Builders of small foam aircraft and small robots need a sub-micro hobby servo: a small electric actuator that turns a horn to the angle set by a control pulse. It moves a control surface or a light joint, and has to fit flat inside a thin wing. It takes the horns, screws, panel cut-out and receiver sockets that these builders already use. It works in short bursts, in ordinary damp outdoor air but not under water. This is a cheap product, and a failed unit is replaced whole. Output is 500,000 a year.

| Need | Target or limit |
|---|---|
| Panel cut-out | 22.0 x 12.2 mm |
| Mounting | two 1.7 mm screws, 26.2 mm apart |
| Thickness anywhere | 13.5 mm at most |
| Depth below mounting face; overall height | 16 mm; 28 mm at most |
| Mass without lead and plug | 5 g |
| Horn interface | 3.9 mm spline, 20 teeth, 1.7 mm screw |
| Supply | 4.8 to 6 V; about 1.5 W stalled at 4.8 V |
| Stall torque at 4.8 V | 0.06 N m |
| Torque to withstand at 6 V | 0.08 N m |
| Working load | 0.2 kg on a 10 mm horn |
| Speed at 4.8 V, unloaded | 750 degrees a second |
| Travel | 180 degrees, with end stops |
| Control pulse | 0.75 to 2.25 ms, centre 1.5 ms; dead band about 2 µs |
| Free play at the horn | 1.5 degrees at most |
| Push when fitting a horn | 20 N |
| Tug on the lead | 15 N |
| Lead | at least 130 mm, JR plug for 0.64 mm pins at 2.54 mm |
| Working temperature | 0 to 55 °C |

---

Positions are from the middle of the base, with x toward the lead and z up.

**What the horn asks of the motor**

1. *Loads.* The working load is 2 N x 10 mm = 0.02 N m, a third of the stall torque. The train is sized for 0.08 N m, the stall at 6 V.

2. *Motor and ratio.* A cheap brushed motor in a flat 8 x 6 x 10 mm can turns at 25,000 rpm and gives 0.49 mN m behind its driver. Four meshes at about 90 per cent each pass 66 per cent. The torque target needs a ratio of at least 0.06 / (0.00049 x 0.66) = 186. The speed target allows at most 25,000 x 6 / 750 = 200. I take 192:1, from 42/8 x 44/10 x 32/11 x 20/7.

**Getting 192:1 into a 22 mm cut-out**

3. *Four stages, not three.* Three equal stages need 5.8:1 each. With the last stage's module of 0.4, a 7-tooth pinion would drive a 40-tooth wheel of 16 mm pitch diameter, over the 13.5 mm thickness limit. Four stages keep every wheel within 9.0 mm.

4. *Two gear centres, not a row.* Separate shafts in line would put the output 5.04 + 3 x 5.42 = 21.3 mm from the motor, before half a motor and half a wheel are added. Instead the gears climb between two axes. The first and third run on a steel pin at x = -0.47, and the second idles on the sensor shaft under the output at x = 4.95. The motor stands at x = -5.51.

5. *Teeth that grow toward the output.* The last mesh carries 0.08 N m / 4 mm = 20 N. With module 0.4, a 3.0 mm face and a form factor of about 0.37, that is 20 / (3.0 x 0.4 x 0.37) = 45 MPa. The first stage's module of 0.2 and 0.8 mm face would see about 340 MPa there. If the earlier meshes also carry the train's losses, the second reaches about 53 MPa. Unfilled acetal yields at about 70 MPa at room temperature, so it serves there, but by 55 °C only some 50 to 55 MPa is left, which gives the second mesh no sure margin. Brass would be stronger but is six times as dense. The motor pinion is PA6, which gives over the shaft's knurl without splitting. Its centre distance is opened by 0.04 mm, because nylon swells in damp air.

**Holding the shafts in plastic**

6. *Three case pieces stacked upward.* A case split lengthwise would halve every bearing across a seam. Here a middle case carries a 1.1 mm deck, with gears above and motor, sensor and board below. One moulding sets all three lower shaft positions, and the top cover sets the output bearing and pin socket.

7. *Plain output bearing.* The mesh and an 8 N horn pull can together put about 24 N on the 4.0 mm collar. Over 1.15 mm of plain length that is 24 / (4.0 x 1.15) = 5 MPa at stall, and a quarter of that at the working load, so I save a ball bearing. Wear of the ABS bore isn't shown; it is to be measured in a running test. The sensor shaft guides the lower end.

8. *Thrust path.* A push on the horn passes from the output hub to the second gear and into a boss on the deck. Those two gaps total 0.06 mm. The sensor shaft floats 0.15 mm, so it takes no thrust.

9. *End stops.* A lug on the output gear meets a peg in the cover 5 degrees beyond each end of travel. At 0.08 N m the contact carries 28 N over about 1.2 mm², or 23 MPa.

**Closing the case without screws**

10. *Latches.* Four long steel screws of 1 mm would add about 0.5 g, a tenth of the allowance. Each cover has four moulded legs instead. They are 1.1 mm thick against the walls' 0.8 mm, since thinner legs bend off their catches more easily. Going in, a leg bends 0.24 mm, a strain of 1.5 x 1.1 x 0.24 / 4.35² = 2.1 per cent. The barbs have square backs, so a pull doesn't cam them out. The horn push and the lead tug both load the nearer pair of barbs most, at about 30 MPa bearing stress. Crush ribs on the lips take up the seams' play. The lips are half a wall thick less 0.05 mm of play, or 0.35 mm.

**Reading and driving the angle**

11. *Sensor.* A 210-degree potentiometer sits directly under the output and covers the 190 degrees between stops. Gearing it off to one side would add tooth play to the reading. Ten-bit conversion gives 210 / 1024 = 0.2 degrees, or 1.7 µs of pulse.

12. *Board.* It lies at 12 degrees in the lower bay. A controller on a 3.3 V regulator steers a 1.8 A bridge, against 0.39 A of motor stall at 6 V.

13. *Wiring.* The three-core lead leaves through a notch at the lower seam. A 0.3 mm ridge squeezes its 1.2 mm cores by a quarter, so a tug doesn't go straight to the solder. The motor wires loop under the board. Slack in the sensor wires lets the board swing out of its bay.

**Making 500,000 a year**

- Case: three injection mouldings in transparent ABS, with 0.5 to 1 degree of draft on the outer walls. Slides form the covers' barbs. The middle case pulls straight, because blades reach its lower catches through the deck's corner windows.
- Gears: moulded with precision inserts and core pins held within 0.01 mm. Gate marks on the wheels are sunk in wells, so they touch nothing.
- Pin: cropped from stainless 420 wire, hardened, ground and tumbled.
- Labels and sticker: die-cut PET film.
- Bought: motor, potentiometer, wires, plug and contacts. The board is etched and reflowed FR4.

**Putting it together**

1. Press the pinion on the motor; solder lead, motor and sensor to the tested board.
2. Push sensor, then motor, into the middle case from below. The 2.16 mm pinion passes the 3.0 mm bush hole.
3. Press in the gear pin, stack the three gears and grease them.
4. Centre the sensor and press on the output gear, with an anvil under the sensor shaft.
5. Snap on the top cover, lay in the board and lead, then snap on the bottom cover.
6. Test, then apply labels and sticker.

For rework, a blade in a seam notch shears the barbs, and that cover is replaced.

**Check against the brief**

| Target | Verdict |
|---|---|
| Cut-out | Met by the body: 21.6 x 11.9 mm over sticker and labels; tilting it in past its own lead is to be tested |
| Screws | Met: 2.0 mm holes, 26.2 mm apart |
| Thickness | Met: 11.9 mm |
| Depth, height | Met: 14.5 and 25.1 mm |
| Mass 5 g | Not yet shown: motor and sensor take 1.8 g, the case about 2.1 g, the gears about 0.6 g and the bare board and pin about 0.2 g, together 4.7 g. I estimate 0.2 g more for the board's parts, wires, films and grease, which makes 4.9 g. The estimate could be out by more than the 0.1 g left, so a complete servo is to be weighed without lead and plug. With 1.1 mm walls the case would take about 2.5 g and the servo 5.3 g, so the walls are 0.8 mm |
| Horn interface | Met in size; fit to be tested |
| Supply, stall power | Met by calculation: 4.8 V x 0.31 A = 1.5 W; the board bears 8.4 V |
| Stall torque | To be tested: 0.49 x 192 x 0.66 = 62 mN m, a thin margin that rests on the estimated gear losses |
| 0.08 N m at 6 V | Met by calculation at room temperature, with up to about 53 MPa in the teeth against 70 MPa; not shown at 55 °C, where acetal yields at about that stress. A wider face for the second wheel is to be worked out before release, then tested hot |
| Working load | Met: 0.02 N m is a third of the calculated stall torque and puts about 13 MPa in the teeth |
| Speed | To be tested: 25,000 x 6 / 192 = 781 degrees a second, which leaves 4 per cent for the drag of the greased gears |
| Travel | Met: 180 degrees, stops 5 degrees beyond |
| Pulse, dead band | To be tested; the sensor step is 1.7 µs |
| Free play | To be tested; estimate 1.2 degrees |
| Horn push, lead tug | To be tested; the 0.35 mm seam lips carry part of the tug |
| Lead and plug | Met: about 150 mm, three sockets at 2.54 mm |
| Temperature | To be tested at both ends |
| Damp outdoor air | Open: the case isn't sealed and the model has no coating on the board; a servo is to be run in damp air to settle whether it needs one |
| Low cost | Not costed; parts, moulds and assembly are still to be priced at 500,000 a year |

I accept these weak spots, except the one marked open:

- There is no slip clutch, so a hard knock on the horn can strip teeth.
- The short teeth keep a contact ratio only a little over one.
- Grease on the latches weakens them. This stays open until a grade that doesn't craze ABS is chosen.
- The second wheel clears the top cover's corner posts by only about 0.15 mm.
- Walls of 0.8 mm make the case less stiff, and the 1.2 mm ribs behind them can leave sink marks.
- The case is not sealed.

design.py (build123d, millimetres) builds the pieces and their assembly, and ends with product, the parts list, where each made piece names the folder of its shop programs. Its other words: bodies: what moves as one, the first standing still; joins: how the copies of a body hold; joints: a tree, each at 0 in the pose drawn; couples: gears, screws, belts and cables; cables: drawn only; order: each copy with the way it comes from, and how far; show: about six seconds of the product at work; yearly: how many are made in a year; spec: the ratings, loads, sizes and flows of such a product; drives: what moves each axis; tools: tool points with their payload. Part 1 of 2:

FILE: design.py
"""Sub-micro hobby servo, 5 g class: latched three-part case, four spur stages, brushed motor, potentiometer and control board."""

import math

from build123d import *


# Case. Its three mouldings share one datum, the middle of the base; the lead leaves toward +x.
LENGTH, WIDTH, HEIGHT = 21.5, 11.7, 25.1
CORNER, INNER_CORNER = 1.3, 0.45
WALL = 0.8  # with 1.1 the servo would pass 5 g
EDGE, INNER_EDGE = 0.35, 0.25  # radii of the shells' edges
LOW_SEAM, HIGH_SEAM = 4.1, 14.1
COVER_DRAFT, DRAFT = 1, 0.5
TAPER = (HIGH_SEAM - LOW_SEAM) * math.tan(math.radians(DRAFT))  # the middle case is so much narrower a side at its top
ROOF, TURRET_TOP = 19.2, 22.4
TURRET_X, TURRET_SPAN, TURRET_R = 3.4, 2, 6.2  # middle, distance and radius of its two round ends
TOP_SLOPE, BOTTOM_SLOPE, SLOPE_ANGLE = 2.5, 3.1, 45  # run and angle of the two slanted faces
TURRET_BLEND = 0.3  # where it meets the low roof
PLAY = 0.1  # between moulded faces that locate nothing
LIP_H, LIP_PLAY = 0.5, 0.05  # stepped rims at both seams
CRUSH, CRUSH_R, CRUSH_X, CRUSH_Y = 0.04, 0.25, 6.5, 2.5  # eight ribs on each lip are so much too wide for the rebate, and dowel the seam
PRY_W, PRY_H, PRY_Y = 2, 0.4, -3.4  # a notch for a blade in each seam, at the lead's end
DECK_TOP, DECK_T = 13.2, 1.1
DECK_UNDER = DECK_TOP - DECK_T
RIB, RIB_SINK = 1.2, 0.3  # thickness at its root, and how far it runs into the wall
LEAD_IN = 0.3

# Mounting tabs, for a 22.0 x 12.2 panel cut-out and two 1.7 screws
TAB_SPAN, TAB_W, TAB_T, TAB_Z, TAB_R = 30.1, 9.4, 1.6, 14.5, 0.7
TAB_PITCH, TAB_HOLE = 26.2, 2
HOLLOW_X, HOLLOW_Y, HOLLOW_L, HOLLOW_W, HOLLOW_DEPTH = 12.4, 2.9, 2.7, 1.7, 0.12
PIT_L, PIT_W, PIT_DEPTH = 1.5, 0.6, 0.3

# Marks in the roof
FIELD_X, FIELD_L, FIELD_W, MARK_DEPTH = -5.9, 3.3, 10.2, 0.1
EJECTOR_D, ROOF_EJECTOR, TURRET_EJECTOR = 2, (-5.7, 3.5), (7.1, 3.2)
GATE_X, GATE_D, GATE_RING = 0.6, 0.8, 1.4

# Latch legs in the four corners, down from the top cover and up from the bottom cover.
# Their barbs' backs are square, so that neither a push on the horn nor a tug on the lead cams them out. The crush ribs keep the seams shut.
LEG_W, LEG_T, LEG_ROOT_R = 1.2, 1.1, 0.25
LEG_FREE, LEG_L = 4.35, 4.95  # from the seam to the barb, and to the tip
BARB, BARB_LAND, LEG_PLAY = 0.3, 0.25, 0.06
CATCH_PLAY = 0.05  # each barb passes its catch by so much, and is sure to drop in
BARB_CREST = LEG_FREE + BARB * math.tan(math.radians(COVER_DRAFT))
CATCH = LEG_FREE - CATCH_PLAY  # from the seam to the edge of the catch
TOP_LEG_X, TOP_LEG_Y = 9.2, 3.85  # outer face, middle
LOW_LEG_X, LOW_LEG_Y = TOP_LEG_X - LEG_W / 2, 4.35  # middle, outer face
TOP_CATCH, LOW_CATCH = HIGH_SEAM - CATCH, LOW_SEAM + CATCH
WINDOW_X, WINDOW_Y = 7.6, 3.1  # inner edges of the deck's corner windows

# Gear train, 192 : 1, greased. Pinions are shifted out and wheels in. Teeth, bores and seats come from precision inserts and core pins, within 0.01.
# At the stall torque of 6 V the last mesh's teeth bear 45 MPa, and the second's up to about 53 MPa with the train's losses. With all play taken up each mesh keeps a contact ratio over 1.05, and the train's backlash is 1.2 degrees at the horn.
FINE, MEDIUM, COARSE = 0.2, 0.25, 0.4  # modules of the first two stages, the third and the last
MOTOR_TEETH, FIRST_TEETH = 8, 42
FIRST_PINION, SECOND_TEETH = 10, 44
SECOND_PINION, THIRD_TEETH = 11, 32
THIRD_PINION, OUTPUT_TEETH = 7, 20
PRESSURE_ANGLE, ADDENDUM, DEDENDUM = 20, 0.95, 1.1  # stub teeth, in modules
ROOT_RISE = 0.55  # in modules: a wheel's round root rises at least so far, and blends into the flank
ROOT_CORNER = 0.3  # in modules: radius in the flat roots of the first and second gears' pinions, which clear the wheels' broad tips
SHIFT, LAST_SHIFT = 0.45, 0.25  # of the first three pinions, and of the last
THINNING, CENTRE_PLAY = 0.01, 0.02
MOTOR_CENTRE_PLAY = 0.04  # the nylon pinion grows on its knurl and swells in damp air
CENTRES = COARSE * (THIRD_PINION + OUTPUT_TEETH) / 2
THIRD_SHIFT = CENTRES / MEDIUM - (SECOND_PINION + THIRD_TEETH) / 2 - SHIFT
OUTPUT_X = LENGTH / 2 - 5.8
PIN_X = OUTPUT_X - CENTRES - CENTRE_PLAY
MOTOR_X = PIN_X - FINE * (MOTOR_TEETH + FIRST_TEETH) / 2 - MOTOR_CENTRE_PLAY
FIRST_FACE, SECOND_FACE, THIRD_FACE, OUTPUT_FACE = 0.8, 0.8, 1.8, 3
WHEEL_GAP = 0.15  # under each wheel
HUB_GAP, END_FLOAT = 0.03, 0.05  # under each hub, and over each stack: thrust passes from hub to hub into the deck
FIRST_Z = DECK_TOP + WHEEL_GAP
SECOND_Z = FIRST_Z + FIRST_FACE + WHEEL_GAP
THIRD_Z = SECOND_Z + SECOND_FACE + WHEEL_GAP
OUTPUT_Z = THIRD_Z + THIRD_FACE + WHEEL_GAP
WELL_D, WELL_DEPTH, WELL_R, WELLS = 1.1, 0.25, 2.8, 3  # wells under the wheels sink the pips of their gates
PINION_Z, PINION_FACE, PINION_BORE = DECK_TOP, 1.4, 0.78
RUNNING_PLAY, GRIP = 0.02, 0.03  # on the diameter: of a greased bore, and of the sensor's shaft in the output gear
PIN_BORE, PIN_L, PIN_Z, PIN_CHAMFER = 1, 10, 11.65, 0.1  # the pin is pressed down to the floor of its seat
PIN_D = PIN_BORE - RUNNING_PLAY  # the cover's socket has the same size
PIN_GRIP = 0.01  # a light press that doesn't craze ABS; the floors of seat and socket shut the pin in
PIN_SEAT, SOCKET_FLOOR = PIN_D - PIN_GRIP, PIN_Z + PIN_L + PLAY
PIN_BOSS_D, PIN_BOSS_Z, PIN_SEAT_D = 2.6, 20.45, 2
SHAFT_BOSS_D, FIRST_ROOM_D, SECOND_ROOM_D = 3.6, 8.9, 9.3  # boss under the second gear, and what is cut back round the wheels

# Output: 3.9 mm sub-micro horn spline with 20 teeth, and the pilot for a 1.7 horn screw
SPLINE_D, SPLINE_ROOT, SPLINE_TEETH = 3.9, 3.55, 20
SPLINE_CHAMFER = 0.2
BEARING_D, JOURNAL_D = 4, 3.97  # the spline passes through the bearing
PILOT_D, PILOT_DEPTH = 1.45, 4
COLLAR_D, COLLAR_Z, STOP_R, STOP_ANGLE = 5.3, 20.95, 3.4, 50  # the peg bears 23 MPa at the stall torque of 6 V
TRAVEL, OVERTRAVEL = 90, 5  # each way from the centre, and on to the stop
LUG_ANGLE = 360 - 2 * (TRAVEL + OVERTRAVEL) - STOP_ANGLE
CORE_R, CORE_W, CORE_DEPTH = 1.9, 1, 1.5  # ring cored out under the output wheel
HUB_ROUND, HUB_DEPTH = 0.7, 2.7  # its bore grips all round, first on the full shaft and then on the flat; the shaft's tip stops on its floor

# Motor, keyed by the flats of its can
MOTOR_D, MOTOR_W, MOTOR_L, MOTOR_CAP, MOTOR_SEAT = 8, 6, 10, 1.4, 5
MOTOR_BUSH_D, MOTOR_BUSH_H, MOTOR_SHAFT_D = 3, 0.7, 0.8
KNURL_D, KNURL_RIDGES = 0.87, 8
MOTOR_BORE, ROTOR_D, ROTOR_L = 5.6, 5.3, 5.4
MOTOR_TAG_Y = 2.2

# Potentiometer, keyed by its lug
POT_D, POT_H, POT_LUG_W, POT_LUG_R = 8, 3, 3.9, 4.4
POT_SHAFT_D, POT_FLAT = 1.2, 0.4  # the flat lies so far from the axis
POT_PLAY, POT_END_PLAY = 0.05, 0.15  # its shaft floats further each way than the gears do, so that it takes no thrust
SHAFT_BORE = POT_SHAFT_D + RUNNING_PLAY  # in the deck and in the second gear
POT_TAG_R, POT_TAG_PITCH = 3.8, 1.1
TAG_W, TAG_T, TAG_L = 0.6, 0.2, 0.8

# Pockets of motor and potentiometer
SEAT_GRIP, CRADLE_Y, WEB_W = 0.08, 2.7, 3
SEAT_RIB_Y = 2.95  # outer face of the end ribs, clear of the bent latch legs
LUG_RIB_Y = (POT_LUG_W - SEAT_GRIP) / 2  # their inner face at the potentiometer's lug; its soldered tags pass 0.5 clear
BEAD_D, POT_SEAT = POT_D - 2 * PLAY, POT_H + 0.6  # a bead closes behind the potentiometer

# Control board, aslant in the lower bay
BOARD_L, BOARD_W, BOARD_T, BOARD_SLANT = 10.6, 9.2, 0.8, 12
BOARD_X, BOARD_Z = 4.3, 4.5  # middle of its underside
BOARD_SHOULDER, BOARD_NOSE_W = 3.6, 5.7  # it narrows between the latch legs
REST_Y, REST_X, REST_TOP = 4.1, 6.9, 5.3  # ribs that carry it
HOLD_Y, HOLD_X = 4, 0.4  # ribs that hold it down
LEAD_PAD_X, POT_PAD_X, MOTOR_PAD_X, MOTOR_PAD_Y = 2.6, -4.1, -4, 3.2

# Labels
FILM = 0.1
LABEL_L, LABEL_H, LABEL_R = 15, 10, 0.2
STICKER_D, STICKER_Z = 9, 6

# Lead, and its JR plug: three sockets at 2.54 pitch for 0.64 square pins
CORE_D, WIRE_D = 1.2, 0.5
WIRE_BOW = (2, -1.6, 7.6)  # slack in the sensor's wires, so that the board swings out of its bay
LOOP_X, LOOP_Y, LOOP_R = 4.4, 2.1, 1.6  # the motor's wires, 20 long, turn back under the board, so that the motor can go in after the sensor
NOTCH_W, NOTCH_H = 3 * CORE_D + PLAY, CORE_D
NIP_W, NIP_H = 0.5, 0.3  # ridge on the bottom cover that squeezes the ribbon by a quarter
LEAD_Z = LOW_SEAM + NOTCH_H / 2
PLUG_L, PLUG_W, PLUG_H, PLUG_PITCH, PLUG_KEY = 14, 7.8, 2.6, 2.54, 0.6
PLUG_COLLAR_L, PLUG_COLLAR_W, PLUG_COLLAR_DROP = 4, 8.1, 0.3
PLUG_NOSE_L, PLUG_WINDOW, PLUG_FINGER_L, PLUG_FINGER_W, PLUG_RISE = 6.1, 1.1, 3.8, 1.6, 0.2
PLUG_FRONT, PLUG_CHANNEL, PLUG_MOUTH = 0.8, 1.7, 0.9
CONTACT_W, CONTACT_T, CONTACT_L = 1.6, 0.2, 12
PLUG_AT, PLUG_HEADING = (-35.7, 30.8), 33
PLUG_TILT = math.degrees(math.atan(PLUG_COLLAR_DROP / (PLUG_L - PLUG_COLLAR_L)))
# x, y, z of the red core, and the ribbon's twist
LEAD_ARCH = [(21, 1.1, 4.5, 22), (29.5, 2.7, 3.7, 45), (37.5, 5.6, 3.1, 65), (44.8, 11.3, 2.9, 80), (49.5, 19.2, 3.1, 88), (51.2, 28.6, 3.6, 85),
             (49, 39.7, 4.4, 80), (44, 47.9, 5, 80), (36.2, 53.6, 5.2, 80), (27.1, 56.9, 4.6, 75), (16.7, 57, 3.5, 65), (3.4, 53.6, 2.5, 50), (-10, 46.8, 2, 30)]

FOOT = (Align.CENTER, Align.CENTER, Align.MIN)
HEAD = (Align.CENTER, Align.CENTER, Align.MAX)
CORNERS = [(1, 1), (1, -1), (-1, 1), (-1, -1)]
BOARD_PLACE = Location((BOARD_X, 0, BOARD_Z), (0, -BOARD_SLANT, 0))
PLUG_PLACE = Location((*PLUG_AT, 0), (0, 0, PLUG_HEADING)) * Rot(0, -PLUG_TILT, 0)


def level(z):
    return Plane.XY.offset(z)


def polar(radius, degrees):
    return radius * math.cos(math.radians(degrees)), radius * math.sin(math.radians(degrees))


def lean(height, angle=DRAFT):
    return height * math.tan(math.radians(angle))


def outline(inset):
    """The case's plan at the low seam, so far inside its skin."""
    with BuildSketch() as plan:
        RectangleRounded(LENGTH - 2 * inset, WIDTH - 2 * inset, max(CORNER - inset, INNER_CORNER))
    return plan.sketch


def sector(inner, outer, middle, angle):
    with BuildSketch() as plan:
        with BuildLine():
            a, b = middle - angle / 2, middle + angle / 2
            CenterArc((0, 0), outer, a, angle)
            CenterArc((0, 0), inner, a, angle)
            Line(polar(inner, a), polar(outer, a))
            Line(polar(inner, b), polar(outer, b))
        make_face()
    return plan.sketch


def block(x0, x1, y0, y1, z0, z1, angle=DRAFT):
    """A rib, pad or window that tapers from its plan at z0 toward z1."""
    with BuildPart() as rib:
        with BuildSketch(level(z0)):
            with Locations(((x0 + x1) / 2, (y0 + y1) / 2)):
                Rectangle(abs(x1 - x0), abs(y1 - y0))
        extrude(amount=z1 - z0, taper=angle)
    return rib.part


def latch_leg():
    """A leg that stands on z = 0 with its outer face on y = 0 and its barb toward +y."""
    foot = 2 * LEG_ROOT_R
    with BuildPart() as leg:
        with BuildSketch(Plane.YZ) as side:
            Polygon((-LEG_T, 0), (-LEG_T, -PLAY), (foot, -PLAY), (foot, 0), (0, 0), (0, LEG_FREE), (BARB, BARB_CREST),
                    (BARB - lean(BARB_LAND, COVER_DRAFT), BARB_CREST + BARB_LAND), (0, LEG_L), (-LEG_T + LEAD_IN / 2, LEG_L), (-LEG_T + lean(LEG_FREE), LEG_FREE), align=None)
            fillet(side.vertices().sort_by_distance((0, 0, 0))[0], LEG_ROOT_R)
        extrude(amount=LEG_W, both=True)
        add(block(-LEG_W / 2, LEG_W / 2, -2 * LEG_T, 2 * LEG_T, -PLAY, LEG_L), mode=Mode.INTERSECT)
    return leg.part


def catch_mouth(start):
    """The lead-in where a barb first meets its ledge, so far from the seam; in the leg's coordinates."""
    with BuildPart() as mouth:
        with BuildSketch(Plane.YZ):
            Polygon((0, start - PLAY), (BARB, start - PLAY), (0, start + 2 * LEAD_IN), align=None)
        extrude(amount=LEG_W / 2 + LEG_PLAY, both=True)
    return mouth.part


def top_leg_place(sx, sy):
    return Plane((sx * TOP_LEG_X, sy * TOP_LEG_Y, HIGH_SEAM), x_dir=(0, sx, 0), z_dir=(0, 0, -1))


def low_leg_place(sx, sy):
    return Plane((sx * LOW_LEG_X, sy * LOW_LEG_Y, LOW_SEAM), x_dir=(sy, 0, 0), z_dir=(0, 0, 1))


def crush_ribs(inset, seam):
    """Round ribs with a lead-in, on a lip whose rebate lies so far inside the skin."""
    x, y = (size / 2 - inset + CRUSH - CRUSH_R for size in (LENGTH, WIDTH))
    with BuildPart() as rib:
        Cone(CRUSH_R, CRUSH_R - lean(LIP_H), LIP_H, align=FOOT)
        chamfer(rib.edges().group_by(Axis.Z)[-1], LEAD_IN / 2)
    return [Pos(sx * a, sy * b, seam) * rib.part for sx, sy in CORNERS for a, b in ((CRUSH_X, y), (x, CRUSH_Y))]


def top_form(inset=0):
    """The top cover's skin without its tabs, or the room so far inside it."""
    edge = INNER_EDGE if inset else EDGE
    roof = ROOF - inset - (MARK_DEPTH if inset else 0)  # a full wall stays under the sunk field
    crease = -LENGTH / 2 + TOP_SLOPE + lean(inset, SLOPE_ANGLE / 2)
    with BuildPart() as low:
        extrude(level(HIGH_SEAM) * outline(TAPER + inset), amount=roof - HIGH_SEAM, taper=COVER_DRAFT)
        split(bisect_by=Plane((crease, 0, roof), z_dir=(-lean(1, SLOPE_ANGLE), 0, 1)), keep=Keep.BOTTOM)
        fillet([e for f in low.faces() if f.normal_at().Z > 0.5 for e in f.edges()], edge)
    with BuildPart() as turret:
        with BuildSketch(level(HIGH_SEAM)) as plan:
            with Locations((TURRET_X, 0)):
                SlotCenterToCenter(TURRET_SPAN, 2 * (TURRET_R - inset))
            Rectangle(2 * LENGTH, WIDTH - 2 * (TAPER + inset), mode=Mode.INTERSECT)
            fillet([v for v in plan.vertices() if abs(v.Y) > 1], TURRET_R / 2 - inset)
        extrude(amount=TURRET_TOP - inset - HIGH_SEAM)
        draft(turret.faces().filter_by(Axis.Z, reverse=True), level(HIGH_SEAM), COVER_DRAFT)
        fillet(turret.edges().group_by(Axis.Z)[-1], edge)
    with BuildPart() as form:
        add([low.part, turret.part])
    return form.part


def turret_blend():
    """The cove round the turret's foot on the low roof; it runs out toward both side walls."""
    centre, foot, r = TURRET_X - TURRET_SPAN / 2, TURRET_R - lean(ROOF - HIGH_SEAM, COVER_DRAFT), TURRET_BLEND
    with BuildPart() as blend:
        with BuildSketch(Plane.XZ.shift_origin((centre, 0, ROOF))):
            with BuildLine():
                Polyline((-foot - r, 0), (-foot - r, -r), (r - foot, -r), (r - foot, r), (-foot + lean(r, COVER_DRAFT), r))
                RadiusArc((-foot + lean(r, COVER_DRAFT), r), (-foot - r, 0), 1.2 * r)
            make_face()
        revolve(axis=Axis((centre, 0, 0), (0, 0, 1)))
        with BuildSketch(Plane.YZ.offset(centre)):
            with Locations((0, ROOF - PLAY)):
                Trapezoid(WIDTH - 2 * EDGE, 1.5 * r, 20, align=(Align.CENTER, Align.MIN))
        extrude(amount=-2 * TURRET_R, mode=Mode.INTERSECT)
    return blend.part


def make_top_cover():
    ceiling, tab_top = TURRET_TOP - WALL, TAB_Z + TAB_T
    within, grow = top_form(WALL / 3), lean(TURRET_TOP - HIGH_SEAM)
    with BuildPart() as cover:
        # tabs
        with BuildSketch(level(TAB_Z)):
            RectangleRounded(TAB_SPAN, TAB_W, TAB_R)
        extrude(amount=TAB_T, taper=COVER_DRAFT)
        fillet(cover.edges().group_by(Axis.Z)[-1], EDGE)
        with BuildSketch(level(tab_top)):
            with GridLocations(TAB_PITCH, 0, 2, 1):
                Circle(TAB_HOLE / 2)
        extrude(amount=-TAB_T, mode=Mode.SUBTRACT)
        for length, width, depth in ((HOLLOW_L, HOLLOW_W, HOLLOW_DEPTH), (PIT_L, PIT_W, PIT_DEPTH)):
            with BuildSketch(level(tab_top)):
                with GridLocations(2 * HOLLOW_X, 2 * HOLLOW_Y, 2, 2):
                    RectangleRounded(length, width, 0.4 * width)
            extrude(amount=-depth, taper=20, mode=Mode.SUBTRACT)
        # shell
        add([top_form(), turret_blend()])
        add(top_form(WALL), mode=Mode.SUBTRACT)
        extrude(level(HIGH_SEAM) * outline(TAPER + WALL / 2), amount=LIP_H + PLAY, taper=DRAFT, mode=Mode.SUBTRACT)
        # corner posts and their latch legs, clear of the second wheel
        with BuildPart(mode=Mode.PRIVATE) as posts:
            for sx, sy in CORNERS:
                add(block(sx * (TOP_LEG_X - LEG_T - grow), sx * LENGTH, sy * (TOP_LEG_Y - LEG_W / 2 - grow), sy * WIDTH, TURRET_TOP, HIGH_SEAM) & within)
                with Locations(top_leg_place(sx, sy)):
                    add(latch_leg())
            with Locations((OUTPUT_X, 0, 0)):
                Cylinder(SECOND_ROOM_D / 2, ROOF, align=FOOT, mode=Mode.SUBTRACT)
        add(posts.part)
        # output bearing with its stop peg, and the socket of the gear pin
        with Locations((OUTPUT_X, 0, ceiling)):
            Cylinder(COLLAR_D / 2, ceiling - COLLAR_Z, align=HEAD)
        with Locations((PIN_X, 0, ceiling)):
            Cylinder(PIN_BOSS_D / 2, ceiling - PIN_BOSS_Z, align=HEAD)
        for x, d, mouth, top in ((OUTPUT_X, BEARING_D, COLLAR_Z, TURRET_TOP), (PIN_X, PIN_D, PIN_BOSS_Z, SOCKET_FLOOR)):
            with Locations((x, 0, mouth)):
                Cylinder(d / 2, top - mouth, align=FOOT, mode=Mode.SUBTRACT)
                Cone(d / 2 + LEAD_IN / 2, d / 2, LEAD_IN / 2, align=FOOT, mode=Mode.SUBTRACT)
        with BuildSketch(level(ceiling)):
            with Locations((OUTPUT_X, 0)):
                add(sector(BEARING_D / 2, STOP_R, 0, STOP_ANGLE))
        extrude(amount=OUTPUT_Z + OUTPUT_FACE + PLAY - ceiling)
        with Locations((OUTPUT_X, 0, TURRET_TOP)):
            Cone(BEARING_D / 2, BEARING_D / 2 + LEAD_IN, LEAD_IN / 2, align=HEAD, mode=Mode.SUBTRACT)
        # sunk field, ejector marks and the dimple round the gate
        with BuildSketch(level(ROOF)):
            with Locations((FIELD_X, 0)):
                RectangleRounded(FIELD_L, FIELD_W, EDGE)
            with Locations(*[(ROOF_EJECTOR[0], side * ROOF_EJECTOR[1]) for side in (1, -1)]):
                Circle(EJECTOR_D / 2, mode=Mode.SUBTRACT)
        extrude(amount=-MARK_DEPTH, mode=Mode.SUBTRACT)
        with BuildSketch(level(TURRET_TOP)):
            with Locations((GATE_X, 0)):
                Circle(GATE_RING / 2)
                Circle(GATE_D / 2, mode=Mode.SUBTRACT)
            with Locations(*[(TURRET_EJECTOR[0], side * TURRET_EJECTOR[1]) for side in (1, -1)]):
                Circle(EJECTOR_D / 2)
        extrude(amount=-MARK_DEPTH, mode=Mode.SUBTRACT)
    return cover.part


def middle_form(inset=0, top=HIGH_SEAM):
    """The middle case's skin, or the room so far inside it."""
    with BuildPart() as form:
        extrude(level(LOW_SEAM) * outline(inset), amount=top - LOW_SEAM, taper=DRAFT)
    return form.part


def corner_windows():
    """The ways of the top cover's legs through the deck; they reach down to the bottom cover's catches."""
    top = HIGH_SEAM + LIP_H
    outer_x, outer_y = TOP_LEG_X + LEG_PLAY + lean(top - TOP_CATCH), WIDTH / 2 - WALL + lean(top - LOW_CATCH)
    return [block(sx * WINDOW_X, sx * outer_x, sy * WINDOW_Y, sy * outer_y, top, LOW_CATCH) for sx, sy in CORNERS]


def lead_notch():
    with BuildPart() as notch:
        with BuildSketch(Plane.YZ.offset(LENGTH / 2)) as gap:
            with Locations((0, LOW_SEAM)):
                Trapezoid(NOTCH_W + 2 * lean(NOTCH_H, 3), NOTCH_H, 87, align=(Align.CENTER, Align.MIN))
            fillet(gap.vertices().group_by(Axis.Y)[-1], EDGE)
        extrude(amount=1.5 * WALL, both=True)
    return notch.part


def pry_notch(y, seam, way):
    """Cut from a seam upward (way 1) or downward (way -1), half a wall deep."""
    floor = LENGTH / 2 - lean(seam - LOW_SEAM) - WALL / 2 - way * LIP_PLAY
    return block(floor, LENGTH / 2 + WALL, y - PRY_W / 2, y + PRY_W / 2, seam, seam + way * PRY_H, 3)


def board_plane(height):
    return Plane(BOARD_PLACE).offset(height)


def motor_section(less=0):
    """The flat can's section, so much smaller across."""
    with BuildSketch() as section:
        Circle((MOTOR_D - less) / 2)
        Rectangle(MOTOR_D, MOTOR_W - less, mode=Mode.INTERSECT)
    return section.sketch


def make_middle_case():
    in_end, in_side = LENGTH / 2 - WALL + RIB_SINK, WIDTH / 2 - WALL + RIB_SINK
    with BuildPart() as case:
        add(middle_form())
        # lip for the top cover, cut back for its corner posts, and the well over the deck
        with BuildSketch(level(HIGH_SEAM)):
            add(outline(TAPER + WALL / 2 + LIP_PLAY))
            with GridLocations(LENGTH, WIDTH, 2, 2):
                Rectangle(LENGTH - 2 * WINDOW_X + 2 * PLAY, WIDTH - 2 * WINDOW_Y + 2 * PLAY, mode=Mode.SUBTRACT)
        extrude(amount=LIP_H, taper=3)
        add(crush_ribs(TAPER + WALL / 2, HIGH_SEAM))
        extrude(level(HIGH_SEAM + LIP_H) * outline(TAPER + WALL), amount=DECK_TOP - HIGH_SEAM - LIP_H, taper=DRAFT, mode=Mode.SUBTRACT)
        add(middle_form(WALL, DECK_UNDER), mode=Mode.SUBTRACT)
        # pockets of motor and potentiometer: a cradle toward the middle, ribs from the end and side walls
        for x, d, depth, rib_y, way in ((MOTOR_X, MOTOR_D, MOTOR_SEAT, SEAT_RIB_Y - RIB, -1), (OUTPUT_X, POT_D, POT_SEAT, LUG_RIB_Y, 1)):
            floor = DECK_UNDER - depth
            with BuildSketch(level(DECK_UNDER)):
                with Locations((x, 0)):
                    Circle(d / 2 + RIB)
                Rectangle(2 * LENGTH, 2 * CRADLE_Y, mode=Mode.INTERSECT)
                split(bisect_by=Plane((x, 0, 0), z_dir=(-way, 0, 0)))
            extrude(amount=-depth, taper=DRAFT)
            for side in (1, -1):
                add(block(x - RIB / 2, x + RIB / 2, 0, side * in_side, DECK_UNDER, floor))
                add(block(x, way * in_end, side * rib_y, side * SEAT_RIB_Y, DECK_UNDER, floor))
        with Locations((PIN_X, 0, DECK_TOP)):
            Cylinder(PIN_SEAT_D / 2, WHEEL_GAP - HUB_GAP, align=FOOT)
        add(block(PIN_X - RIB / 2, PIN_X + RIB / 2, -WEB_W / 2, WEB_W / 2, DECK_UNDER, DECK_UNDER - POT_SEAT))
        mouth = Plane((MOTOR_X, 0, DECK_UNDER - MOTOR_SEAT))
        extrude(mouth * motor_section(SEAT_GRIP), amount=MOTOR_SEAT, mode=Mode.SUBTRACT)
        extrude(mouth * motor_section(SEAT_GRIP - LEAD_IN), amount=LEAD_IN, taper=30, mode=Mode.SUBTRACT)
        with BuildSketch(Plane.XZ.shift_origin((OUTPUT_X, 0, DECK_UNDER))):
            grip = (POT_D - SEAT_GRIP) / 2
            Polygon((0, 0), (0, -POT_SEAT), (grip + LEAD_IN / 2, -POT_SEAT), (BEAD_D / 2, LEAD_IN - POT_SEAT), (BEAD_D / 2, -POT_H - PLAY),
                    (grip, -POT_H), (grip, 0), align=None)
        revolve(axis=Axis((OUTPUT_X, 0, 0), (0, 0, 1)), mode=Mode.SUBTRACT)
        # ribs that hold the board down
        for x in (HOLD_X, REST_X):
            for side in (1, -1):
                rib = block(x - RIB / 2, x + RIB / 2, side * HOLD_Y, side * in_side, DECK_UNDER, LOW_SEAM)
                add(split(rib, board_plane(BOARD_T + PLAY), mode=Mode.PRIVATE))
        # ledges for the latches
        for sx, sy in CORNERS:
            add(block(sx * (TOP_LEG_X - PLAY), sx * in_end, sy * (TOP_LEG_Y - LEG_W / 2), sy * in_side, DECK_UNDER, TOP_CATCH))
            add(block(sx * (LOW_LEG_X - LEG_W / 2), sx * TOP_LEG_X, sy * (LOW_LEG_Y + LEG_PLAY), sy * in_side, LOW_CATCH, LOW_SEAM + LIP_H))
        add(corner_windows(), mode=Mode.SUBTRACT)
        for sx, sy in CORNERS:
            with Locations(top_leg_place(sx, sy)):
                add(catch_mouth(HIGH_SEAM - DECK_TOP), mode=Mode.SUBTRACT)
            with Locations(low_leg_place(sx, sy)):
                add(catch_mouth(LIP_H + PLAY), mode=Mode.SUBTRACT)
        # rebate for the bottom cover's lip, the lead's notch and the pry notches
        extrude(level(LOW_SEAM) * outline(WALL / 2), amount=LIP_H + PLAY, taper=DRAFT, mode=Mode.SUBTRACT)
        add(lead_notch(), mode=Mode.SUBTRACT)
        add(pry_notch(PRY_Y, LOW_SEAM, 1), mode=Mode.SUBTRACT)
        add(pry_notch(0, HIGH_SEAM, -1), mode=Mode.SUBTRACT)
        # thrust boss of the second gear, the pin's seat, and the holes for sensor shaft and motor bush
        with BuildSketch(level(DECK_TOP)):
            with Locations((OUTPUT_X, 0)):
                Circle(SHAFT_BOSS_D / 2)
            with Locations((PIN_X, 0)):
                Circle(FIRST_ROOM_D / 2, mode=Mode.SUBTRACT)
        extrude(amount=SECOND_Z - HUB_GAP - DECK_TOP)
        with Locations((PIN_X, 0, FIRST_Z - HUB_GAP)):
            CounterSinkHole(PIN_SEAT / 2, PIN_SEAT / 2 + LEAD_IN / 2, FIRST_Z - HUB_GAP - PIN_Z, 90)
        for x, d in ((OUTPUT_X, SHAFT_BORE), (MOTOR_X, MOTOR_BUSH_D)):
            with Locations((x, 0, DECK_UNDER)):
                Cylinder(d / 2, SECOND_Z - DECK_UNDER, align=FOOT, mode=Mode.SUBTRACT)
                Cone(d / 2 + LEAD_IN / 2, d / 2, LEAD_IN / 2, align=FOOT, mode=Mode.SUBTRACT)
    return case.part


def bottom_form(inset=0):
    """The bottom cover's skin, or the room so far inside it."""
    crease = LENGTH / 2 - BOTTOM_SLOPE - lean(inset, SLOPE_ANGLE / 2)
    with BuildPart() as form:
        extrude(level(LOW_SEAM) * outline(inset), amount=inset - LOW_SEAM, taper=COVER_DRAFT)
        split(bisect_by=Plane((crease, 0, inset), z_dir=(lean(1, SLOPE_ANGLE), 0, -1)), keep=Keep.BOTTOM)
        fillet([e for f in form.faces() if f.normal_at().Z < -0.5 for e in f.edges()], INNER_EDGE if inset else 1.5 * EDGE)
    return form.part


def make_bottom_cover():
    within, grow = bottom_form(WALL / 2), lean(LOW_SEAM)
    low_end = (BOARD_PLACE * Pos(-BOARD_L / 2, 0, BOARD_T / 2)).position
    with BuildPart() as cover:
        add(bottom_form())
        extrude(level(LOW_SEAM) * outline(WALL / 2 + LIP_PLAY), amount=LIP_H, taper=3)
        add(crush_ribs(WALL / 2, LOW_SEAM))
        add(bottom_form(WALL), mode=Mode.SUBTRACT)
        extrude(level(LOW_SEAM) * outline(WALL), amount=LIP_H, mode=Mode.SUBTRACT)
        # the lip stops at the lead and at the latch legs
        with Locations((LENGTH / 2, 0, LOW_SEAM)):
            Box(4 * WALL, NOTCH_W + 2 * PLAY, LIP_H, align=FOOT, mode=Mode.SUBTRACT)
        with Locations(level(LOW_SEAM)), GridLocations(2 * LOW_LEG_X, WIDTH, 2, 2):
            Box(LEG_W + 2 * PLAY, 4 * WALL, LIP_H, align=FOOT, mode=Mode.SUBTRACT)
        # ridge that grips the lead
        add(block((LENGTH - WALL - NIP_W) / 2, (LENGTH - WALL + NIP_W) / 2, -1.5 * CORE_D, 1.5 * CORE_D, LOW_SEAM, LOW_SEAM + NIP_H, 20))
        # corner posts and their latch legs
        for sx, sy in CORNERS:
            add(block(sx * (LOW_LEG_X - LEG_W / 2 - grow), sx * LENGTH, sy * (LOW_LEG_Y - LEG_T - grow), sy * WIDTH, 0, LOW_SEAM) & within)
            with Locations(low_leg_place(sx, sy)):
                add(latch_leg())
        # slanted rests of the board, with a stop at its low end
        for side in (1, -1):
            with BuildPart(mode=Mode.PRIVATE) as rests:
                for x0, x1 in ((low_end.X - RIB, low_end.X + RIB), (REST_X - RIB / 2, REST_X + RIB / 2)):
                    add(block(x0, x1, side * REST_Y, side * (WIDTH / 2 - WALL), WALL / 2, REST_TOP))
                    add(block(x0, x1, side * REST_Y, side * (WIDTH / 2 - WALL / 2), WALL / 2, REST_TOP) & within)
                with Locations(BOARD_PLACE):
                    Box(BOARD_L + 2 * PLAY, WIDTH, 4 * BOARD_T, align=FOOT, mode=Mode.SUBTRACT)
                with Locations((low_end.X, 0, LOW_SEAM)):
                    Box(4 * RIB, WIDTH, LOW_SEAM, align=FOOT, mode=Mode.SUBTRACT)
                with Locations((low_end.X + RIB + PLAY / 2, 0, low_end.Z - BOARD_T / 4)):
                    Box(2 * RIB, WIDTH, LOW_SEAM, align=FOOT, mode=Mode.SUBTRACT)
            add(rests.part)
        # rib that backs the motor's end cap
        add(block(MOTOR_X - MOTOR_D / 4, MOTOR_X + MOTOR_D / 4, -RIB / 2, RIB / 2, WALL / 2, DECK_UNDER - MOTOR_L - PLAY, COVER_DRAFT))
    return cover.part


def teeth(module, count, shift, turn=0, flat_root=False):
    """Involute spur teeth with round or flat roots; the first is centred so many degrees from +x."""
    pitch, alpha = module * count / 2, math.radians(PRESSURE_ANGLE)
    base, root, tip = pitch * math.cos(alpha), pitch + module * (shift - DEDENDUM), pitch + module * (shift + ADDENDUM)
    foot = base if shift > 0 else max(base, root + ROOT_RISE * module)  # a pinion's flank works down to its base circle

    def half(radius):
        roll = math.acos(base / radius)
        thick = module * (math.pi / 2 + 2 * shift * math.tan(alpha)) - THINNING
        return math.degrees(thick / (2 * pitch) + math.tan(alpha) - alpha - math.tan(roll) + roll)

    flank = [(r, half(r)) for r in (foot, foot + 0.4 * (tip - foot), tip)]
    with BuildSketch() as gear:
        with BuildLine():
            for k in range(count):
                at, step = turn + 360 * k / count, 360 / count
                ThreePointArc([polar(r, at - a) for r, a in flank])
                Line(polar(tip, at - half(tip)), polar(tip, at + half(tip)))
                ThreePointArc([polar(r, at + a) for r, a in flank])
                start, end = at + half(foot), at + step - half(foot)
                if flat_root:
                    corner = root / math.cos(math.radians(end - start) / 2)
                    FilletPolyline(polar(foot, start), polar(corner, start), polar(corner, end), polar(foot, end), radius=ROOT_CORNER * module)
                else:
                    ThreePointArc(polar(foot, start), polar(root, at + step / 2), polar(foot, end))
        make_face()
    return gear.sketch


def gate_well():
    with BuildPart() as well:
        Cone(WELL_D / 2, WELL_D / 2 - lean(WELL_DEPTH, 20), WELL_DEPTH, align=FOOT)
    return well.part


def compound_gear(wheel, face, pinion, height, bore_d):
    """A wheel on z = 0 with its pinion above it, running free on a shaft."""
    bore = bore_d / 2
    with BuildPart() as gear:
        extrude(pinion, amount=height)
        extrude(wheel, amount=face)
        Cylinder(bore, height, align=FOOT, mode=Mode.SUBTRACT)
        Cone(bore + LEAD_IN / 3, bore, LEAD_IN / 3, align=FOOT, mode=Mode.SUBTRACT)
        with PolarLocations(WELL_R, WELLS):
            add(gate_well(), mode=Mode.SUBTRACT)
    return gear.part


def make_first_gear():
    wheel = teeth(FINE, FIRST_TEETH, -SHIFT, 180 / FIRST_TEETH)
    return compound_gear(wheel, FIRST_FACE, teeth(FINE, FIRST_PINION, SHIFT, flat_root=True), THIRD_Z - HUB_GAP - FIRST_Z, PIN_BORE)


def make_second_gear():
    wheel = teeth(FINE, SECOND_TEETH, -SHIFT, 180 / SECOND_TEETH)
    return compound_gear(wheel, SECOND_FACE, teeth(MEDIUM, SECOND_PINION, SHIFT, flat_root=True), OUTPUT_Z - HUB_GAP - SECOND_Z, SHAFT_BORE)


def make_third_gear():
    wheel = teeth(MEDIUM, THIRD_TEETH, THIRD_SHIFT)
    return compound_gear(wheel, THIRD_FACE, teeth(COARSE, THIRD_PINION, LAST_SHIFT), PIN_BOSS_Z - END_FLOAT - THIRD_Z, PIN_BORE)


def make_motor_pinion():
    bore = PINION_BORE / 2
    with BuildPart() as pinion:
        extrude(teeth(FINE, MOTOR_TEETH, SHIFT), amount=PINION_FACE)
        Cylinder(bore, PINION_FACE, align=FOOT, mode=Mode.SUBTRACT)
        Cone(bore + LEAD_IN / 3, bore, LEAD_IN / 3, align=FOOT, mode=Mode.SUBTRACT)
    return pinion.part


def keyed(diameter, flat):
    """The section of the sensor shaft at its flat."""
    with BuildSketch() as section:
        Circle(diameter / 2)
        split(bisect_by=Plane.YZ.offset(flat), keep=Keep.BOTTOM)
    return section.sketch


def make_output_gear():
    top, spline_z, step = HEIGHT - OUTPUT_Z, TURRET_TOP - OUTPUT_Z, 360 / SPLINE_TEETH
    with BuildPart() as gear:
        # spline, chamfered for the horn
        with BuildSketch(level(spline_z)):
            Polygon(*[polar(d / 2, (k + part) * step) for k in range(SPLINE_TEETH)
                      for d, part in ((SPLINE_D, -0.12), (SPLINE_D, 0.12), (SPLINE_ROOT, 0.42), (SPLINE_ROOT, 0.58))], align=None)
        extrude(amount=top - spline_z)
        with Locations((0, 0, top)):
            Cone(SPLINE_D / 2 - SPLINE_CHAMFER + top, SPLINE_D / 2 - SPLINE_CHAMFER, top, align=HEAD, mode=Mode.INTERSECT)
        # journal and wheel
        Cylinder(JOURNAL_D / 2, spline_z, align=FOOT)
        extrude(teeth(COARSE, OUTPUT_TEETH, -LAST_SHIFT, 180 / OUTPUT_TEETH), amount=OUTPUT_FACE)
        # lug whose two ends meet the cover's peg; it runs under the collar and rises outside it
        for inner, crown in ((CORE_R / 2, COLLAR_Z - END_FLOAT), (COLLAR_D / 2 + PLAY, TURRET_TOP - WALL - PLAY)):
            extrude(level(OUTPUT_FACE) * sector(inner, STOP_R, 180, LUG_ANGLE), amount=crown - OUTPUT_Z - OUTPUT_FACE, dir=(0, 0, 1))
        # cored underside, gate well, keyed bore and the horn screw's pilot
        with BuildSketch(Plane.XZ):
            with Locations((CORE_R, 0)):
                Trapezoid(CORE_W, CORE_DEPTH, 87, align=(Align.CENTER, Align.MIN))
        revolve(axis=Axis.Z, mode=Mode.SUBTRACT)
        with Locations((-WELL_R, 0)):
            add(gate_well(), mode=Mode.SUBTRACT)
        bore = (POT_SHAFT_D - GRIP) / 2
        extrude(keyed(2 * bore, POT_FLAT - GRIP / 2), amount=HUB_DEPTH, mode=Mode.SUBTRACT)
        Cylinder(bore, HUB_ROUND + PLAY, align=FOOT, mode=Mode.SUBTRACT)
        Cone(bore + LEAD_IN / 2, bore, LEAD_IN / 2, align=FOOT, mode=Mode.SUBTRACT)
        with Locations((0, 0, top)):
            CounterSinkHole(PILOT_D / 2, PILOT_D / 2 + LEAD_IN / 2, PILOT_DEPTH, 90)
    return gear.part


def make_gear_pin():
    with BuildPart() as pin:
        Cylinder(PIN_D / 2, PIN_L, align=FOOT)
        chamfer(pin.edges().filter_by(GeomType.CIRCLE), PIN_CHAMFER)
    return pin.part


def make_motor():
    """Drawn flat can with its magnet and front bush; the front face lies on z = 0."""
    with BuildPart() as can:
        extrude(motor_section(), amount=MOTOR_CAP - MOTOR_L)
        fillet(can.edges().group_by(Axis.Z)[-1], 0.4)
        Cylinder(MOTOR_BUSH_D / 2, MOTOR_BUSH_H, align=FOOT)
        chamfer(can.edges().group_by(Axis.Z)[-1], 0.15)
        with Locations((0, 0, -0.6)):
            Cylinder(MOTOR_BORE / 2, MOTOR_L, align=HEAD, mode=Mode.SUBTRACT)
        Hole((MOTOR_SHAFT_D + RUNNING_PLAY) / 2)
    return can.part


def make_motor_cap():
    with BuildPart() as cap:
        extrude(motor_section(PLAY), amount=MOTOR_CAP)
        chamfer(cap.edges().group_by(Axis.Z)[0], 0.3)
        with Locations((0, 0, MOTOR_CAP)):
            CounterBoreHole((MOTOR_SHAFT_D + RUNNING_PLAY) / 2, MOTOR_BORE / 2, 0.4, MOTOR_CAP - 0.3)
    return cap.part


def make_motor_rotor():
    """Shaft, three-pole armature and commutator, in the can's coordinates."""
    tip = PINION_Z + PINION_FACE - DECK_UNDER
    with BuildPart() as rotor:
        with Locations((0, 0, tip)):
            Cylinder(MOTOR_SHAFT_D / 2, tip + MOTOR_L - 0.35, align=HEAD)
        chamfer(rotor.edges().group_by(Axis.Z)[-1], 0.1)
        # straight knurl under the pinion
        with BuildSketch(level(tip - LEAD_IN)):
            with PolarLocations(KNURL_D / 2 - 0.05, KNURL_RIDGES):
                RegularPolygon(0.05, 4)
        extrude(amount=LEAD_IN - PINION_FACE)
        with BuildSketch(level(-1.2)):
            Circle(ROTOR_D / 2)
            with PolarLocations(ROTOR_D / 2, 3):
                SlotOverall(2.4, 0.7, mode=Mode.SUBTRACT)
        extrude(amount=-ROTOR_L)
        with Locations((0, 0, -0.65)):
            Cylinder(0.8, MOTOR_L - MOTOR_CAP - 0.3, align=HEAD)
    return rotor.part


def make_solder_tag():
    with BuildPart() as tag:
        with BuildSketch(Plane.YZ) as blade:
            Rectangle(TAG_W, TAG_L, align=(Align.CENTER, Align.MAX))
            fillet(blade.vertices().group_by(Axis.Y)[0], 0.25)
        extrude(amount=TAG_T / 2, both=True)
    return tag.part


def make_potentiometer():
    """Resin cup that holds the carbon track, with the lug that keys it and carries its tags; its rim lies on z = 0."""
    with BuildPart() as body:
        with BuildSketch():
            Circle(POT_D / 2)
            Rectangle(POT_LUG_R, POT_LUG_W, align=(Align.MIN, Align.CENTER))
        extrude(amount=-POT_H)
        CounterBoreHole((POT_SHAFT_D + POT_PLAY) / 2, POT_D / 2 - 0.7, POT_H / 2)
    return body.part


def make_potentiometer_shaft():
    """Shaft with wiper, limiter plate and riveted end, in the cup's coordinates."""
    key_z = OUTPUT_Z + HUB_ROUND - DECK_UNDER
    with BuildPart() as shaft:
        extrude(level(key_z) * keyed(POT_SHAFT_D, POT_FLAT), amount=HUB_DEPTH - HUB_ROUND)
        chamfer(shaft.edges().group_by(Axis.Z)[-1], 0.1)
        with Locations((0, 0, key_z)):
            Cylinder(POT_SHAFT_D / 2, key_z + POT_H + POT_END_PLAY, align=HEAD)
        with BuildSketch(level(-POT_H / 2 + POT_END_PLAY)):
            Circle(1.7)
            add(sector(1, 3, 180, 30))
        extrude(amount=0.6)
        with Locations((0, 0, -POT_H - POT_END_PLAY)):
            Cylinder(1, 0.3, align=HEAD)
    return shaft.part


BOARD_OUTLINE = [(-BOARD_L / 2, BOARD_W / 2), (BOARD_SHOULDER - 0.4, BOARD_W / 2), (BOARD_SHOULDER, BOARD_W / 2 - 0.4), (BOARD_SHOULDER, BOARD_NOSE_W / 2 + 0.4),
                 (BOARD_SHOULDER + 0.4, BOARD_NOSE_W / 2), (BOARD_L / 2, BOARD_NOSE_W / 2)]
BOARD_OUTLINE += [(x, -y) for x, y in reversed(BOARD_OUTLINE)]


def make_control_board():
    with BuildPart() as board:
        with BuildSketch():
            Polygon(*reversed(BOARD_OUTLINE), align=None)
        extrude(amount=BOARD_T)
    return board.part


def make_label():
    with BuildPart() as label:
        with BuildSketch():
            RectangleRounded(LABEL_L, LABEL_H, LABEL_R)
        extrude(amount=FILM)
    return label.part


def make_sticker():
    with BuildPart() as sticker:
        Cylinder(STICKER_D / 2, FILM, align=FOOT)
    return sticker.part


def make_plug_housing():
    """Nose on x = 0, underside on z = 0, latch fingers up."""
    middle, fingers, collar = PLUG_H / 2, PLUG_NOSE_L + PLUG_WINDOW, PLUG_L - PLUG_COLLAR_L
    ceiling, along = middle + PLUG_CHANNEL / 2, (Align.MIN, Align.CENTER, Align.MIN)
    with BuildPart() as plug:
        with BuildSketch(Plane.YZ) as nose:
            Rectangle(PLUG_W, PLUG_H, align=(Align.CENTER, Align.MIN))
            chamfer(nose.vertices().group_by(Axis.Y)[0], PLUG_KEY)
        extrude(amount=collar)
        with Locations((collar, 0, -PLUG_COLLAR_DROP)):
            Box(PLUG_COLLAR_L, PLUG_COLLAR_W, PLUG_COLLAR_DROP + PLUG_H + PLUG_RISE, align=along)
        with Locations((PLUG_L, 0, 0.3)), GridLocations(0, PLUG_COLLAR_W, 1, 2):
            Box(2 * PLUG_COLLAR_L, 0.2, 0.15, mode=Mode.SUBTRACT)
        # window, and the three fingers that latch the contacts
        with Locations((PLUG_NOSE_L, 0, ceiling - 0.2)):
            Box(PLUG_WINDOW + PLUG_FINGER_L, PLUG_COLLAR_W, PLUG_H, align=along, mode=Mode.SUBTRACT)
        with BuildSketch(Plane.YZ.offset(PLUG_FRONT)):
            with Locations((0, middle)), GridLocations(PLUG_PITCH, 0, 3, 1):
                Rectangle(PLUG_CHANNEL, PLUG_CHANNEL)
        extrude(amount=PLUG_L, mode=Mode.SUBTRACT)
        with Locations((fingers, 0, ceiling)), GridLocations(0, PLUG_PITCH, 1, 3):
            Box(PLUG_FINGER_L, PLUG_FINGER_W, PLUG_H + PLUG_RISE - ceiling, align=along)
            with Locations((0, 0, -0.4)):
                Box(0.6, PLUG_FINGER_W - 0.4, 0.4, align=along)
            with Locations((0.7, 0, PLUG_H + PLUG_RISE - ceiling - 0.1)):
                Box(PLUG_FINGER_L - 1, 0.6, 0.1, align=along, mode=Mode.SUBTRACT)
        # pin holes with their lead-in
        for size, depth, taper in ((PLUG_MOUTH, PLUG_FRONT, 0), (PLUG_MOUTH + 0.7, 0.35, 45)):
            with BuildSketch(Plane.YZ):
                with Locations((0, middle)), GridLocations(PLUG_PITCH, 0, 3, 1):
                    Rectangle(size, size)
            extrude(amount=depth, taper=taper, mode=Mode.SUBTRACT)
    return plug.part


def make_socket_contact():
    """Box for the pin, open neck for the latch finger, crimp barrel; along +x."""
    box_l, inner = PLUG_NOSE_L + PLUG_WINDOW - PLUG_FRONT - 0.1, CONTACT_W - 2 * CONTACT_T
    with BuildPart() as contact:
        with BuildSketch(Plane.YZ):
            RectangleRounded(CONTACT_W, CONTACT_W, 0.3)
            RectangleRounded(inner, inner, 0.1, mode=Mode.SUBTRACT)
        extrude(amount=CONTACT_L)
        with Locations((box_l, 0, 0)):
            Box(2, CONTACT_W, CONTACT_W, align=(Align.MIN, Align.CENTER, Align.MIN), mode=Mode.SUBTRACT)
        with Locations((box_l / 2, 0, 0)), GridLocations(0, PLUG_MOUTH, 1, 2):
            Box(2, 0.3, inner)  # spring tongues
        with Locations((box_l, 0, CONTACT_W / 2)):
            Box(PLUG_WINDOW - 0.3, inner, 0.4, align=(Align.MAX, Align.CENTER, Align.MIN))  # lance, in the housing's window
    return contact.part


def on_board(x, y, z):
    return (BOARD_PLACE * Pos(x, y, z)).position

def cable(diameter, colour, points, first, last):
    """A wire through the points, leaving the first and reaching the last in the given directions."""
    points = [Vector(p) for p in points]
    ways = [Vector(first), *((b - a).normalized() + (c - b).normalized() for a, b, c in zip(points, points[1:], points[2:])), Vector(last)]
    return {"d": diameter, "finish": colour, "through": [["case", list(p), list(w.normalized())] for p, w in zip(points, ways)]}


UP_BOARD = on_board(1, 0, 0) - on_board(0, 0, 0)
INTO_PLUG = (PLUG_PLACE * Pos(-1, 0, 0)).position - PLUG_PLACE.position


def lead_core(side, colour):
    """From its pad through the notch and the arch into its contact; side 1 is the brown edge of the ribbon."""
    spine = [Vector(LENGTH / 2, 0, LEAD_Z), *(Vector(p[:3]) for p in LEAD_ARCH), (PLUG_PLACE * Pos(PLUG_L, 0, PLUG_H / 2)).position]
    arch = []
    for before, here, after, (*_, twist) in zip(spine, spine[1:], spine[2:], LEAD_ARCH):
        way = (after - before).normalized()
        across = way.cross(Vector(0, 0, 1)).normalized()
        flat, up = polar(side * CORE_D, twist)
        arch.append(here + across * flat + across.cross(way) * up)
    inside = [on_board(LEAD_PAD_X, -side * CORE_D, -CORE_D / 2), *((x, -side * CORE_D, LEAD_Z) for x in (LENGTH / 2 - 1.5, LENGTH / 2 + 0.5))]
    plug = [(PLUG_PLACE * Pos(x, side * PLUG_PITCH, PLUG_H / 2)).position for x in (PLUG_L + 1.5, PLUG_L, CONTACT_L - 1)]
    return cable(CORE_D, colour, inside + arch + plug, UP_BOARD, INTO_PLUG)


def motor_wire(side):
    """From its tag along the floor, round the loop and back up to its pad."""
    floor = DECK_UNDER - MOTOR_L - TAG_L + WIRE_D / 2
    tag, pad = (MOTOR_X + TAG_T / 2, side * MOTOR_TAG_Y, floor), on_board(MOTOR_PAD_X, side * MOTOR_PAD_Y, -WIRE_D / 2)
    run = (LOOP_X - 2 * LOOP_R, side * (LOOP_Y - LOOP_R), floor)
    loop = [(LOOP_X + x, side * (LOOP_Y + y), floor + k * WIRE_D / 2) for k, (x, y) in enumerate(polar(LOOP_R, a) for a in range(-90, 91, 45))]
    return cable(WIRE_D, "white plastic", [tag, run, *loop, pad], (1, 0, 0), (-1, 0, 0))


def pot_wire(side):
    y = side * POT_TAG_PITCH
    tag = (OUTPUT_X + POT_TAG_R - TAG_T / 2, y, DECK_UNDER - POT_H - TAG_L + WIRE_D / 2)
    bow = (WIRE_BOW[0], y + WIRE_BOW[1], WIRE_BOW[2])
    return cable(WIRE_D, "red plastic", [tag, bow, on_board(POT_PAD_X, y, BOARD_T + WIRE_D / 2)], (-1, 0, -0.5), (-0.2, 0.3, -1))


def label_place(side):
    return Rot(0, 0, 90 + 90 * side) * Location((0, -WIDTH / 2 + TAPER / 2, (LOW_SEAM + HIGH_SEAM) / 2), (90 - DRAFT, 0, 0))


if __name__ == "__main__":
    tag, label, contact = make_solder_tag(), make_label(), make_socket_contact()
    assembly = Compound(children=[
        Location((0, 0, 0)) * make_middle_case(),  # Middle case-1
        Location((0, 0, 0)) * make_top_cover(),  # Top cover-1
        Location((0, 0, 0)) * make_bottom_cover(),  # Bottom cover-1
        Location((MOTOR_X, 0, DECK_UNDER)) * make_motor(),  # Motor-1
        Location((MOTOR_X, 0, DECK_UNDER - MOTOR_L)) * make_motor_cap(),  # Motor end cap-1
        Location((MOTOR_X, 0, DECK_UNDER)) * make_motor_rotor(),  # Motor rotor-1
        *[Location((MOTOR_X, side * MOTOR_TAG_Y, DECK_UNDER - MOTOR_L)) * tag for side in (1, -1)],  # Motor terminal
        Location((MOTOR_X, 0, PINION_Z)) * make_motor_pinion(),  # Motor pinion-1
        Location((PIN_X, 0, PIN_Z)) * make_gear_pin(),  # Gear pin-1
        Location((PIN_X, 0, FIRST_Z)) * make_first_gear(),  # First gear-1
        Location((OUTPUT_X, 0, SECOND_Z)) * make_second_gear(),  # Second gear-1
        Location((PIN_X, 0, THIRD_Z)) * make_third_gear(),  # Third gear-1
        Location((OUTPUT_X, 0, OUTPUT_Z)) * make_output_gear(),  # Output gear-1
        Location((OUTPUT_X, 0, DECK_UNDER)) * make_potentiometer(),  # Potentiometer-1
        Location((OUTPUT_X, 0, DECK_UNDER)) * make_potentiometer_shaft(),  # Potentiometer shaft-1
        *[Location((OUTPUT_X + POT_TAG_R, side * POT_TAG_PITCH, DECK_UNDER - POT_H)) * tag for side in (1, 0, -1)],  # Potentiometer terminal
        BOARD_PLACE * make_control_board(),  # Control board-1
        *[label_place(side) * label for side in (-1, 1)],  # Label
        Location((-LENGTH / 2, 0, STICKER_Z), (0, -90, 0)) * make_sticker(),  # Inspection sticker-1
        PLUG_PLACE * make_plug_housing(),  # Plug housing-1
        *[PLUG_PLACE * Location((PLUG_FRONT + 0.05, side * PLUG_PITCH, PLUG_H / 2)) * contact for side in (1, 0, -1)],  # Socket contact
    ])

CASE_PLASTIC = {"material": "ABS", "finish": "clear #0030e0 plastic"}  # a transparent grade, tinted blue
GEAR_PLASTIC = {"material": "acetal (POM)", "finish": "white plastic"}  # unfilled homopolymer, which yields at 70 MPa and doesn't swell
MOTOR = "brushed DC motor, flat can 8 x 6 x 10, knurled shaft 0.8, 4.8 V, 25000 rpm, stall 0.5 mN m at 0.32 A"
POTENTIOMETER = "servo potentiometer 8 mm, 5k linear, 210 degrees, D shaft 1.2 with 0.3 end float"
PLUG = "JR servo plug, 3 crimp sockets at 2.54, 3 A"
MOTOR_UNIT = ["Motor-1", "Motor end cap-1", "Motor rotor-1", "Motor terminal-1", "Motor terminal-2"]
POT_UNIT = ["Potentiometer-1", "Potentiometer shaft-1", *[f"Potentiometer terminal-{k}" for k in (1, 2, 3)]]
PLUG_UNIT = ["Plug housing-1", *[f"Socket contact-{k}" for k in (1, 2, 3)]]
UP, DOWN = [0, 0, 1], [0, 0, -1]

product = {
    "name": "Sub-micro hobby servo, 5 g",
    "yearly": 500000,
    "pieces": {
        "Top cover": {"folder": "top_cover", **CASE_PLASTIC},
        "Middle case": {"folder": "middle_case", **CASE_PLASTIC},
        "Bottom cover": {"folder": "bottom_cover", **CASE_PLASTIC},
        "Motor pinion": {"folder": "motor_pinion", **GEAR_PLASTIC, "material": "PA6"},  # nylon gives over the knurl without splitting
        "First gear": {"folder": "first_gear", **GEAR_PLASTIC},
        "Second gear": {"folder": "second_gear", **GEAR_PLASTIC},
        "Third gear": {"folder": "third_gear", **GEAR_PLASTIC},
        "Output gear": {"folder": "output_gear", **GEAR_PLASTIC},
        "Gear pin": {"folder": "gear_pin", "material": "stainless steel 420", "finish": "steel"},
        "Control board": {"folder": "control_board", "material": "FR4", "finish": "green"},
        "Label": {"folder": "label", "material": "PET", "finish": "#a03c86 plastic"},
        "Inspection sticker": {"folder": "inspection_sticker", "material": "PET", "finish": "white plastic"},
        "Motor": {"bought": MOTOR, "material": "steel, nickel plated", "finish": "nickel", "grams": 0.9},
        "Motor end cap": {"bought": MOTOR, "material": "PA6", "finish": "black plastic", "grams": 0.08},
        "Motor rotor": {"bought": MOTOR, "material": "steel and copper", "finish": "copper", "grams": 0.5},
        "Motor terminal": {"bought": MOTOR, "material": "brass, tinned", "finish": "tin", "grams": 0.001},
        "Potentiometer": {"bought": POTENTIOMETER, "material": "bakelite", "finish": "black plastic", "grams": 0.2},
        "Potentiometer shaft": {"bought": POTENTIOMETER, "material": "brass", "finish": "brass", "grams": 0.15},
        "Potentiometer terminal": {"bought": POTENTIOMETER, "material": "brass, tinned", "finish": "tin", "grams": 0.001},
        "Plug housing": {"bought": PLUG, "material": "PBT", "finish": "black plastic", "grams": 0.22},
        "Socket contact": {"bought": PLUG, "material": "phosphor bronze", "finish": "gold", "grams": 0.05},
    },
    "bodies": {
        "case": ["Middle case-1"],
        "output": ["Output gear-1", "Potentiometer shaft-1"],
        "third gear": ["Third gear-1"],
        "second gear": ["Second gear-1"],
        "first gear": ["First gear-1"],
        "rotor": ["Motor rotor-1", "Motor pinion-1"],
    },
    "joins": [
        ["Top cover-1", "Middle case-1", "snap"],
        ["Bottom cover-1", "Middle case-1", "snap"],
        ["Motor-1", "Middle case-1", "press"],
        ["Potentiometer-1", "Middle case-1", "press"],
        ["Gear pin-1", "Middle case-1", "press"],
        ["Motor pinion-1", "Motor rotor-1", "press"],
        ["Output gear-1", "Potentiometer shaft-1", "press"],
        ["Label-1", "Middle case-1", "glue"],
        ["Label-2", "Middle case-1", "glue"],
        ["Inspection sticker-1", "Middle case-1", "glue"],
        ["Inspection sticker-1", "Bottom cover-1", "glue"],
    ],
    "joints": [
        # the controller's range; lug and peg meet OVERTRAVEL beyond each end
        {"name": "output", "type": "hinge", "on": "case", "moves": "output", "at": [OUTPUT_X, 0, TURRET_TOP], "axis": UP, "range": [-TRAVEL, TRAVEL]},
        {"name": "third gear", "type": "hinge", "on": "case", "moves": "third gear", "at": [PIN_X, 0, THIRD_Z], "axis": UP},
        {"name": "second gear", "type": "hinge", "on": "case", "moves": "second gear", "at": [OUTPUT_X, 0, SECOND_Z], "axis": UP},
        {"name": "first gear", "type": "hinge", "on": "case", "moves": "first gear", "at": [PIN_X, 0, FIRST_Z], "axis": UP},
        {"name": "rotor", "type": "hinge", "on": "case", "moves": "rotor", "at": [MOTOR_X, 0, DECK_UNDER], "axis": UP},
    ],
    "couples": [
        {"follows": "third gear", "drive": "output", "ratio": -OUTPUT_TEETH / THIRD_PINION, "between": ["Third gear-1", "Output gear-1"]},
        {"follows": "second gear", "drive": "third gear", "ratio": -THIRD_TEETH / SECOND_PINION, "between": ["Second gear-1", "Third gear-1"]},
        {"follows": "first gear", "drive": "second gear", "ratio": -SECOND_TEETH / FIRST_PINION, "between": ["First gear-1", "Second gear-1"]},
        {"follows": "rotor", "drive": "first gear", "ratio": -FIRST_TEETH / MOTOR_TEETH, "between": ["Motor pinion-1", "First gear-1"]},
    ],
    # 0.49 mN m behind the bridge x 192 x 0.66 = 0.06 N m at stall (0.08 at 6 V), a third of it in steady work; 25000 rpm / 192 = 0.08 s for 60 degrees
    "drives": [{"joint": "output", "by": ["Motor-1", "Motor rotor-1"], "rated": 0.02, "peak": 0.06, "speed": 750, "brake": False}],
    # 2 N of working pull on a 10 mm horn; no horn is fitted, so the load stands on the spline's tip
    "tools": [{"on": "Output gear-1", "at": [OUTPUT_X, 0, HEIGHT], "payload_kg": 0.2}],
    # VIN: 4.8 to 6 V from the receiver on the red core, back on the brown one; 0.31 A at stall, 0.39 A at 6 V. The board bears 8.4 V.
    # VDD: 3.3 V from regulator U3, about 4 mA, for controller U1, the logic of U2 and the potentiometer.
    # Motor: H-bridge U2 (1.8 A, with its own dead time and cut-outs), two white wires. Potentiometer: VDD, wiper to U1's converter and ground, three red wires.
    # Pulse: orange core, through R1 to U1. There is no brake or stop button: without a pulse the bridge is off and the motor coasts.
    "cables": [
        lead_core(1, "#7a463c plastic"), lead_core(0, "#d8301f plastic"), lead_core(-1, "#f09a1e plastic"),
        *[motor_wire(side) for side in (1, -1)],
        *[pot_wire(side) for side in (1, 0, -1)],
    ],
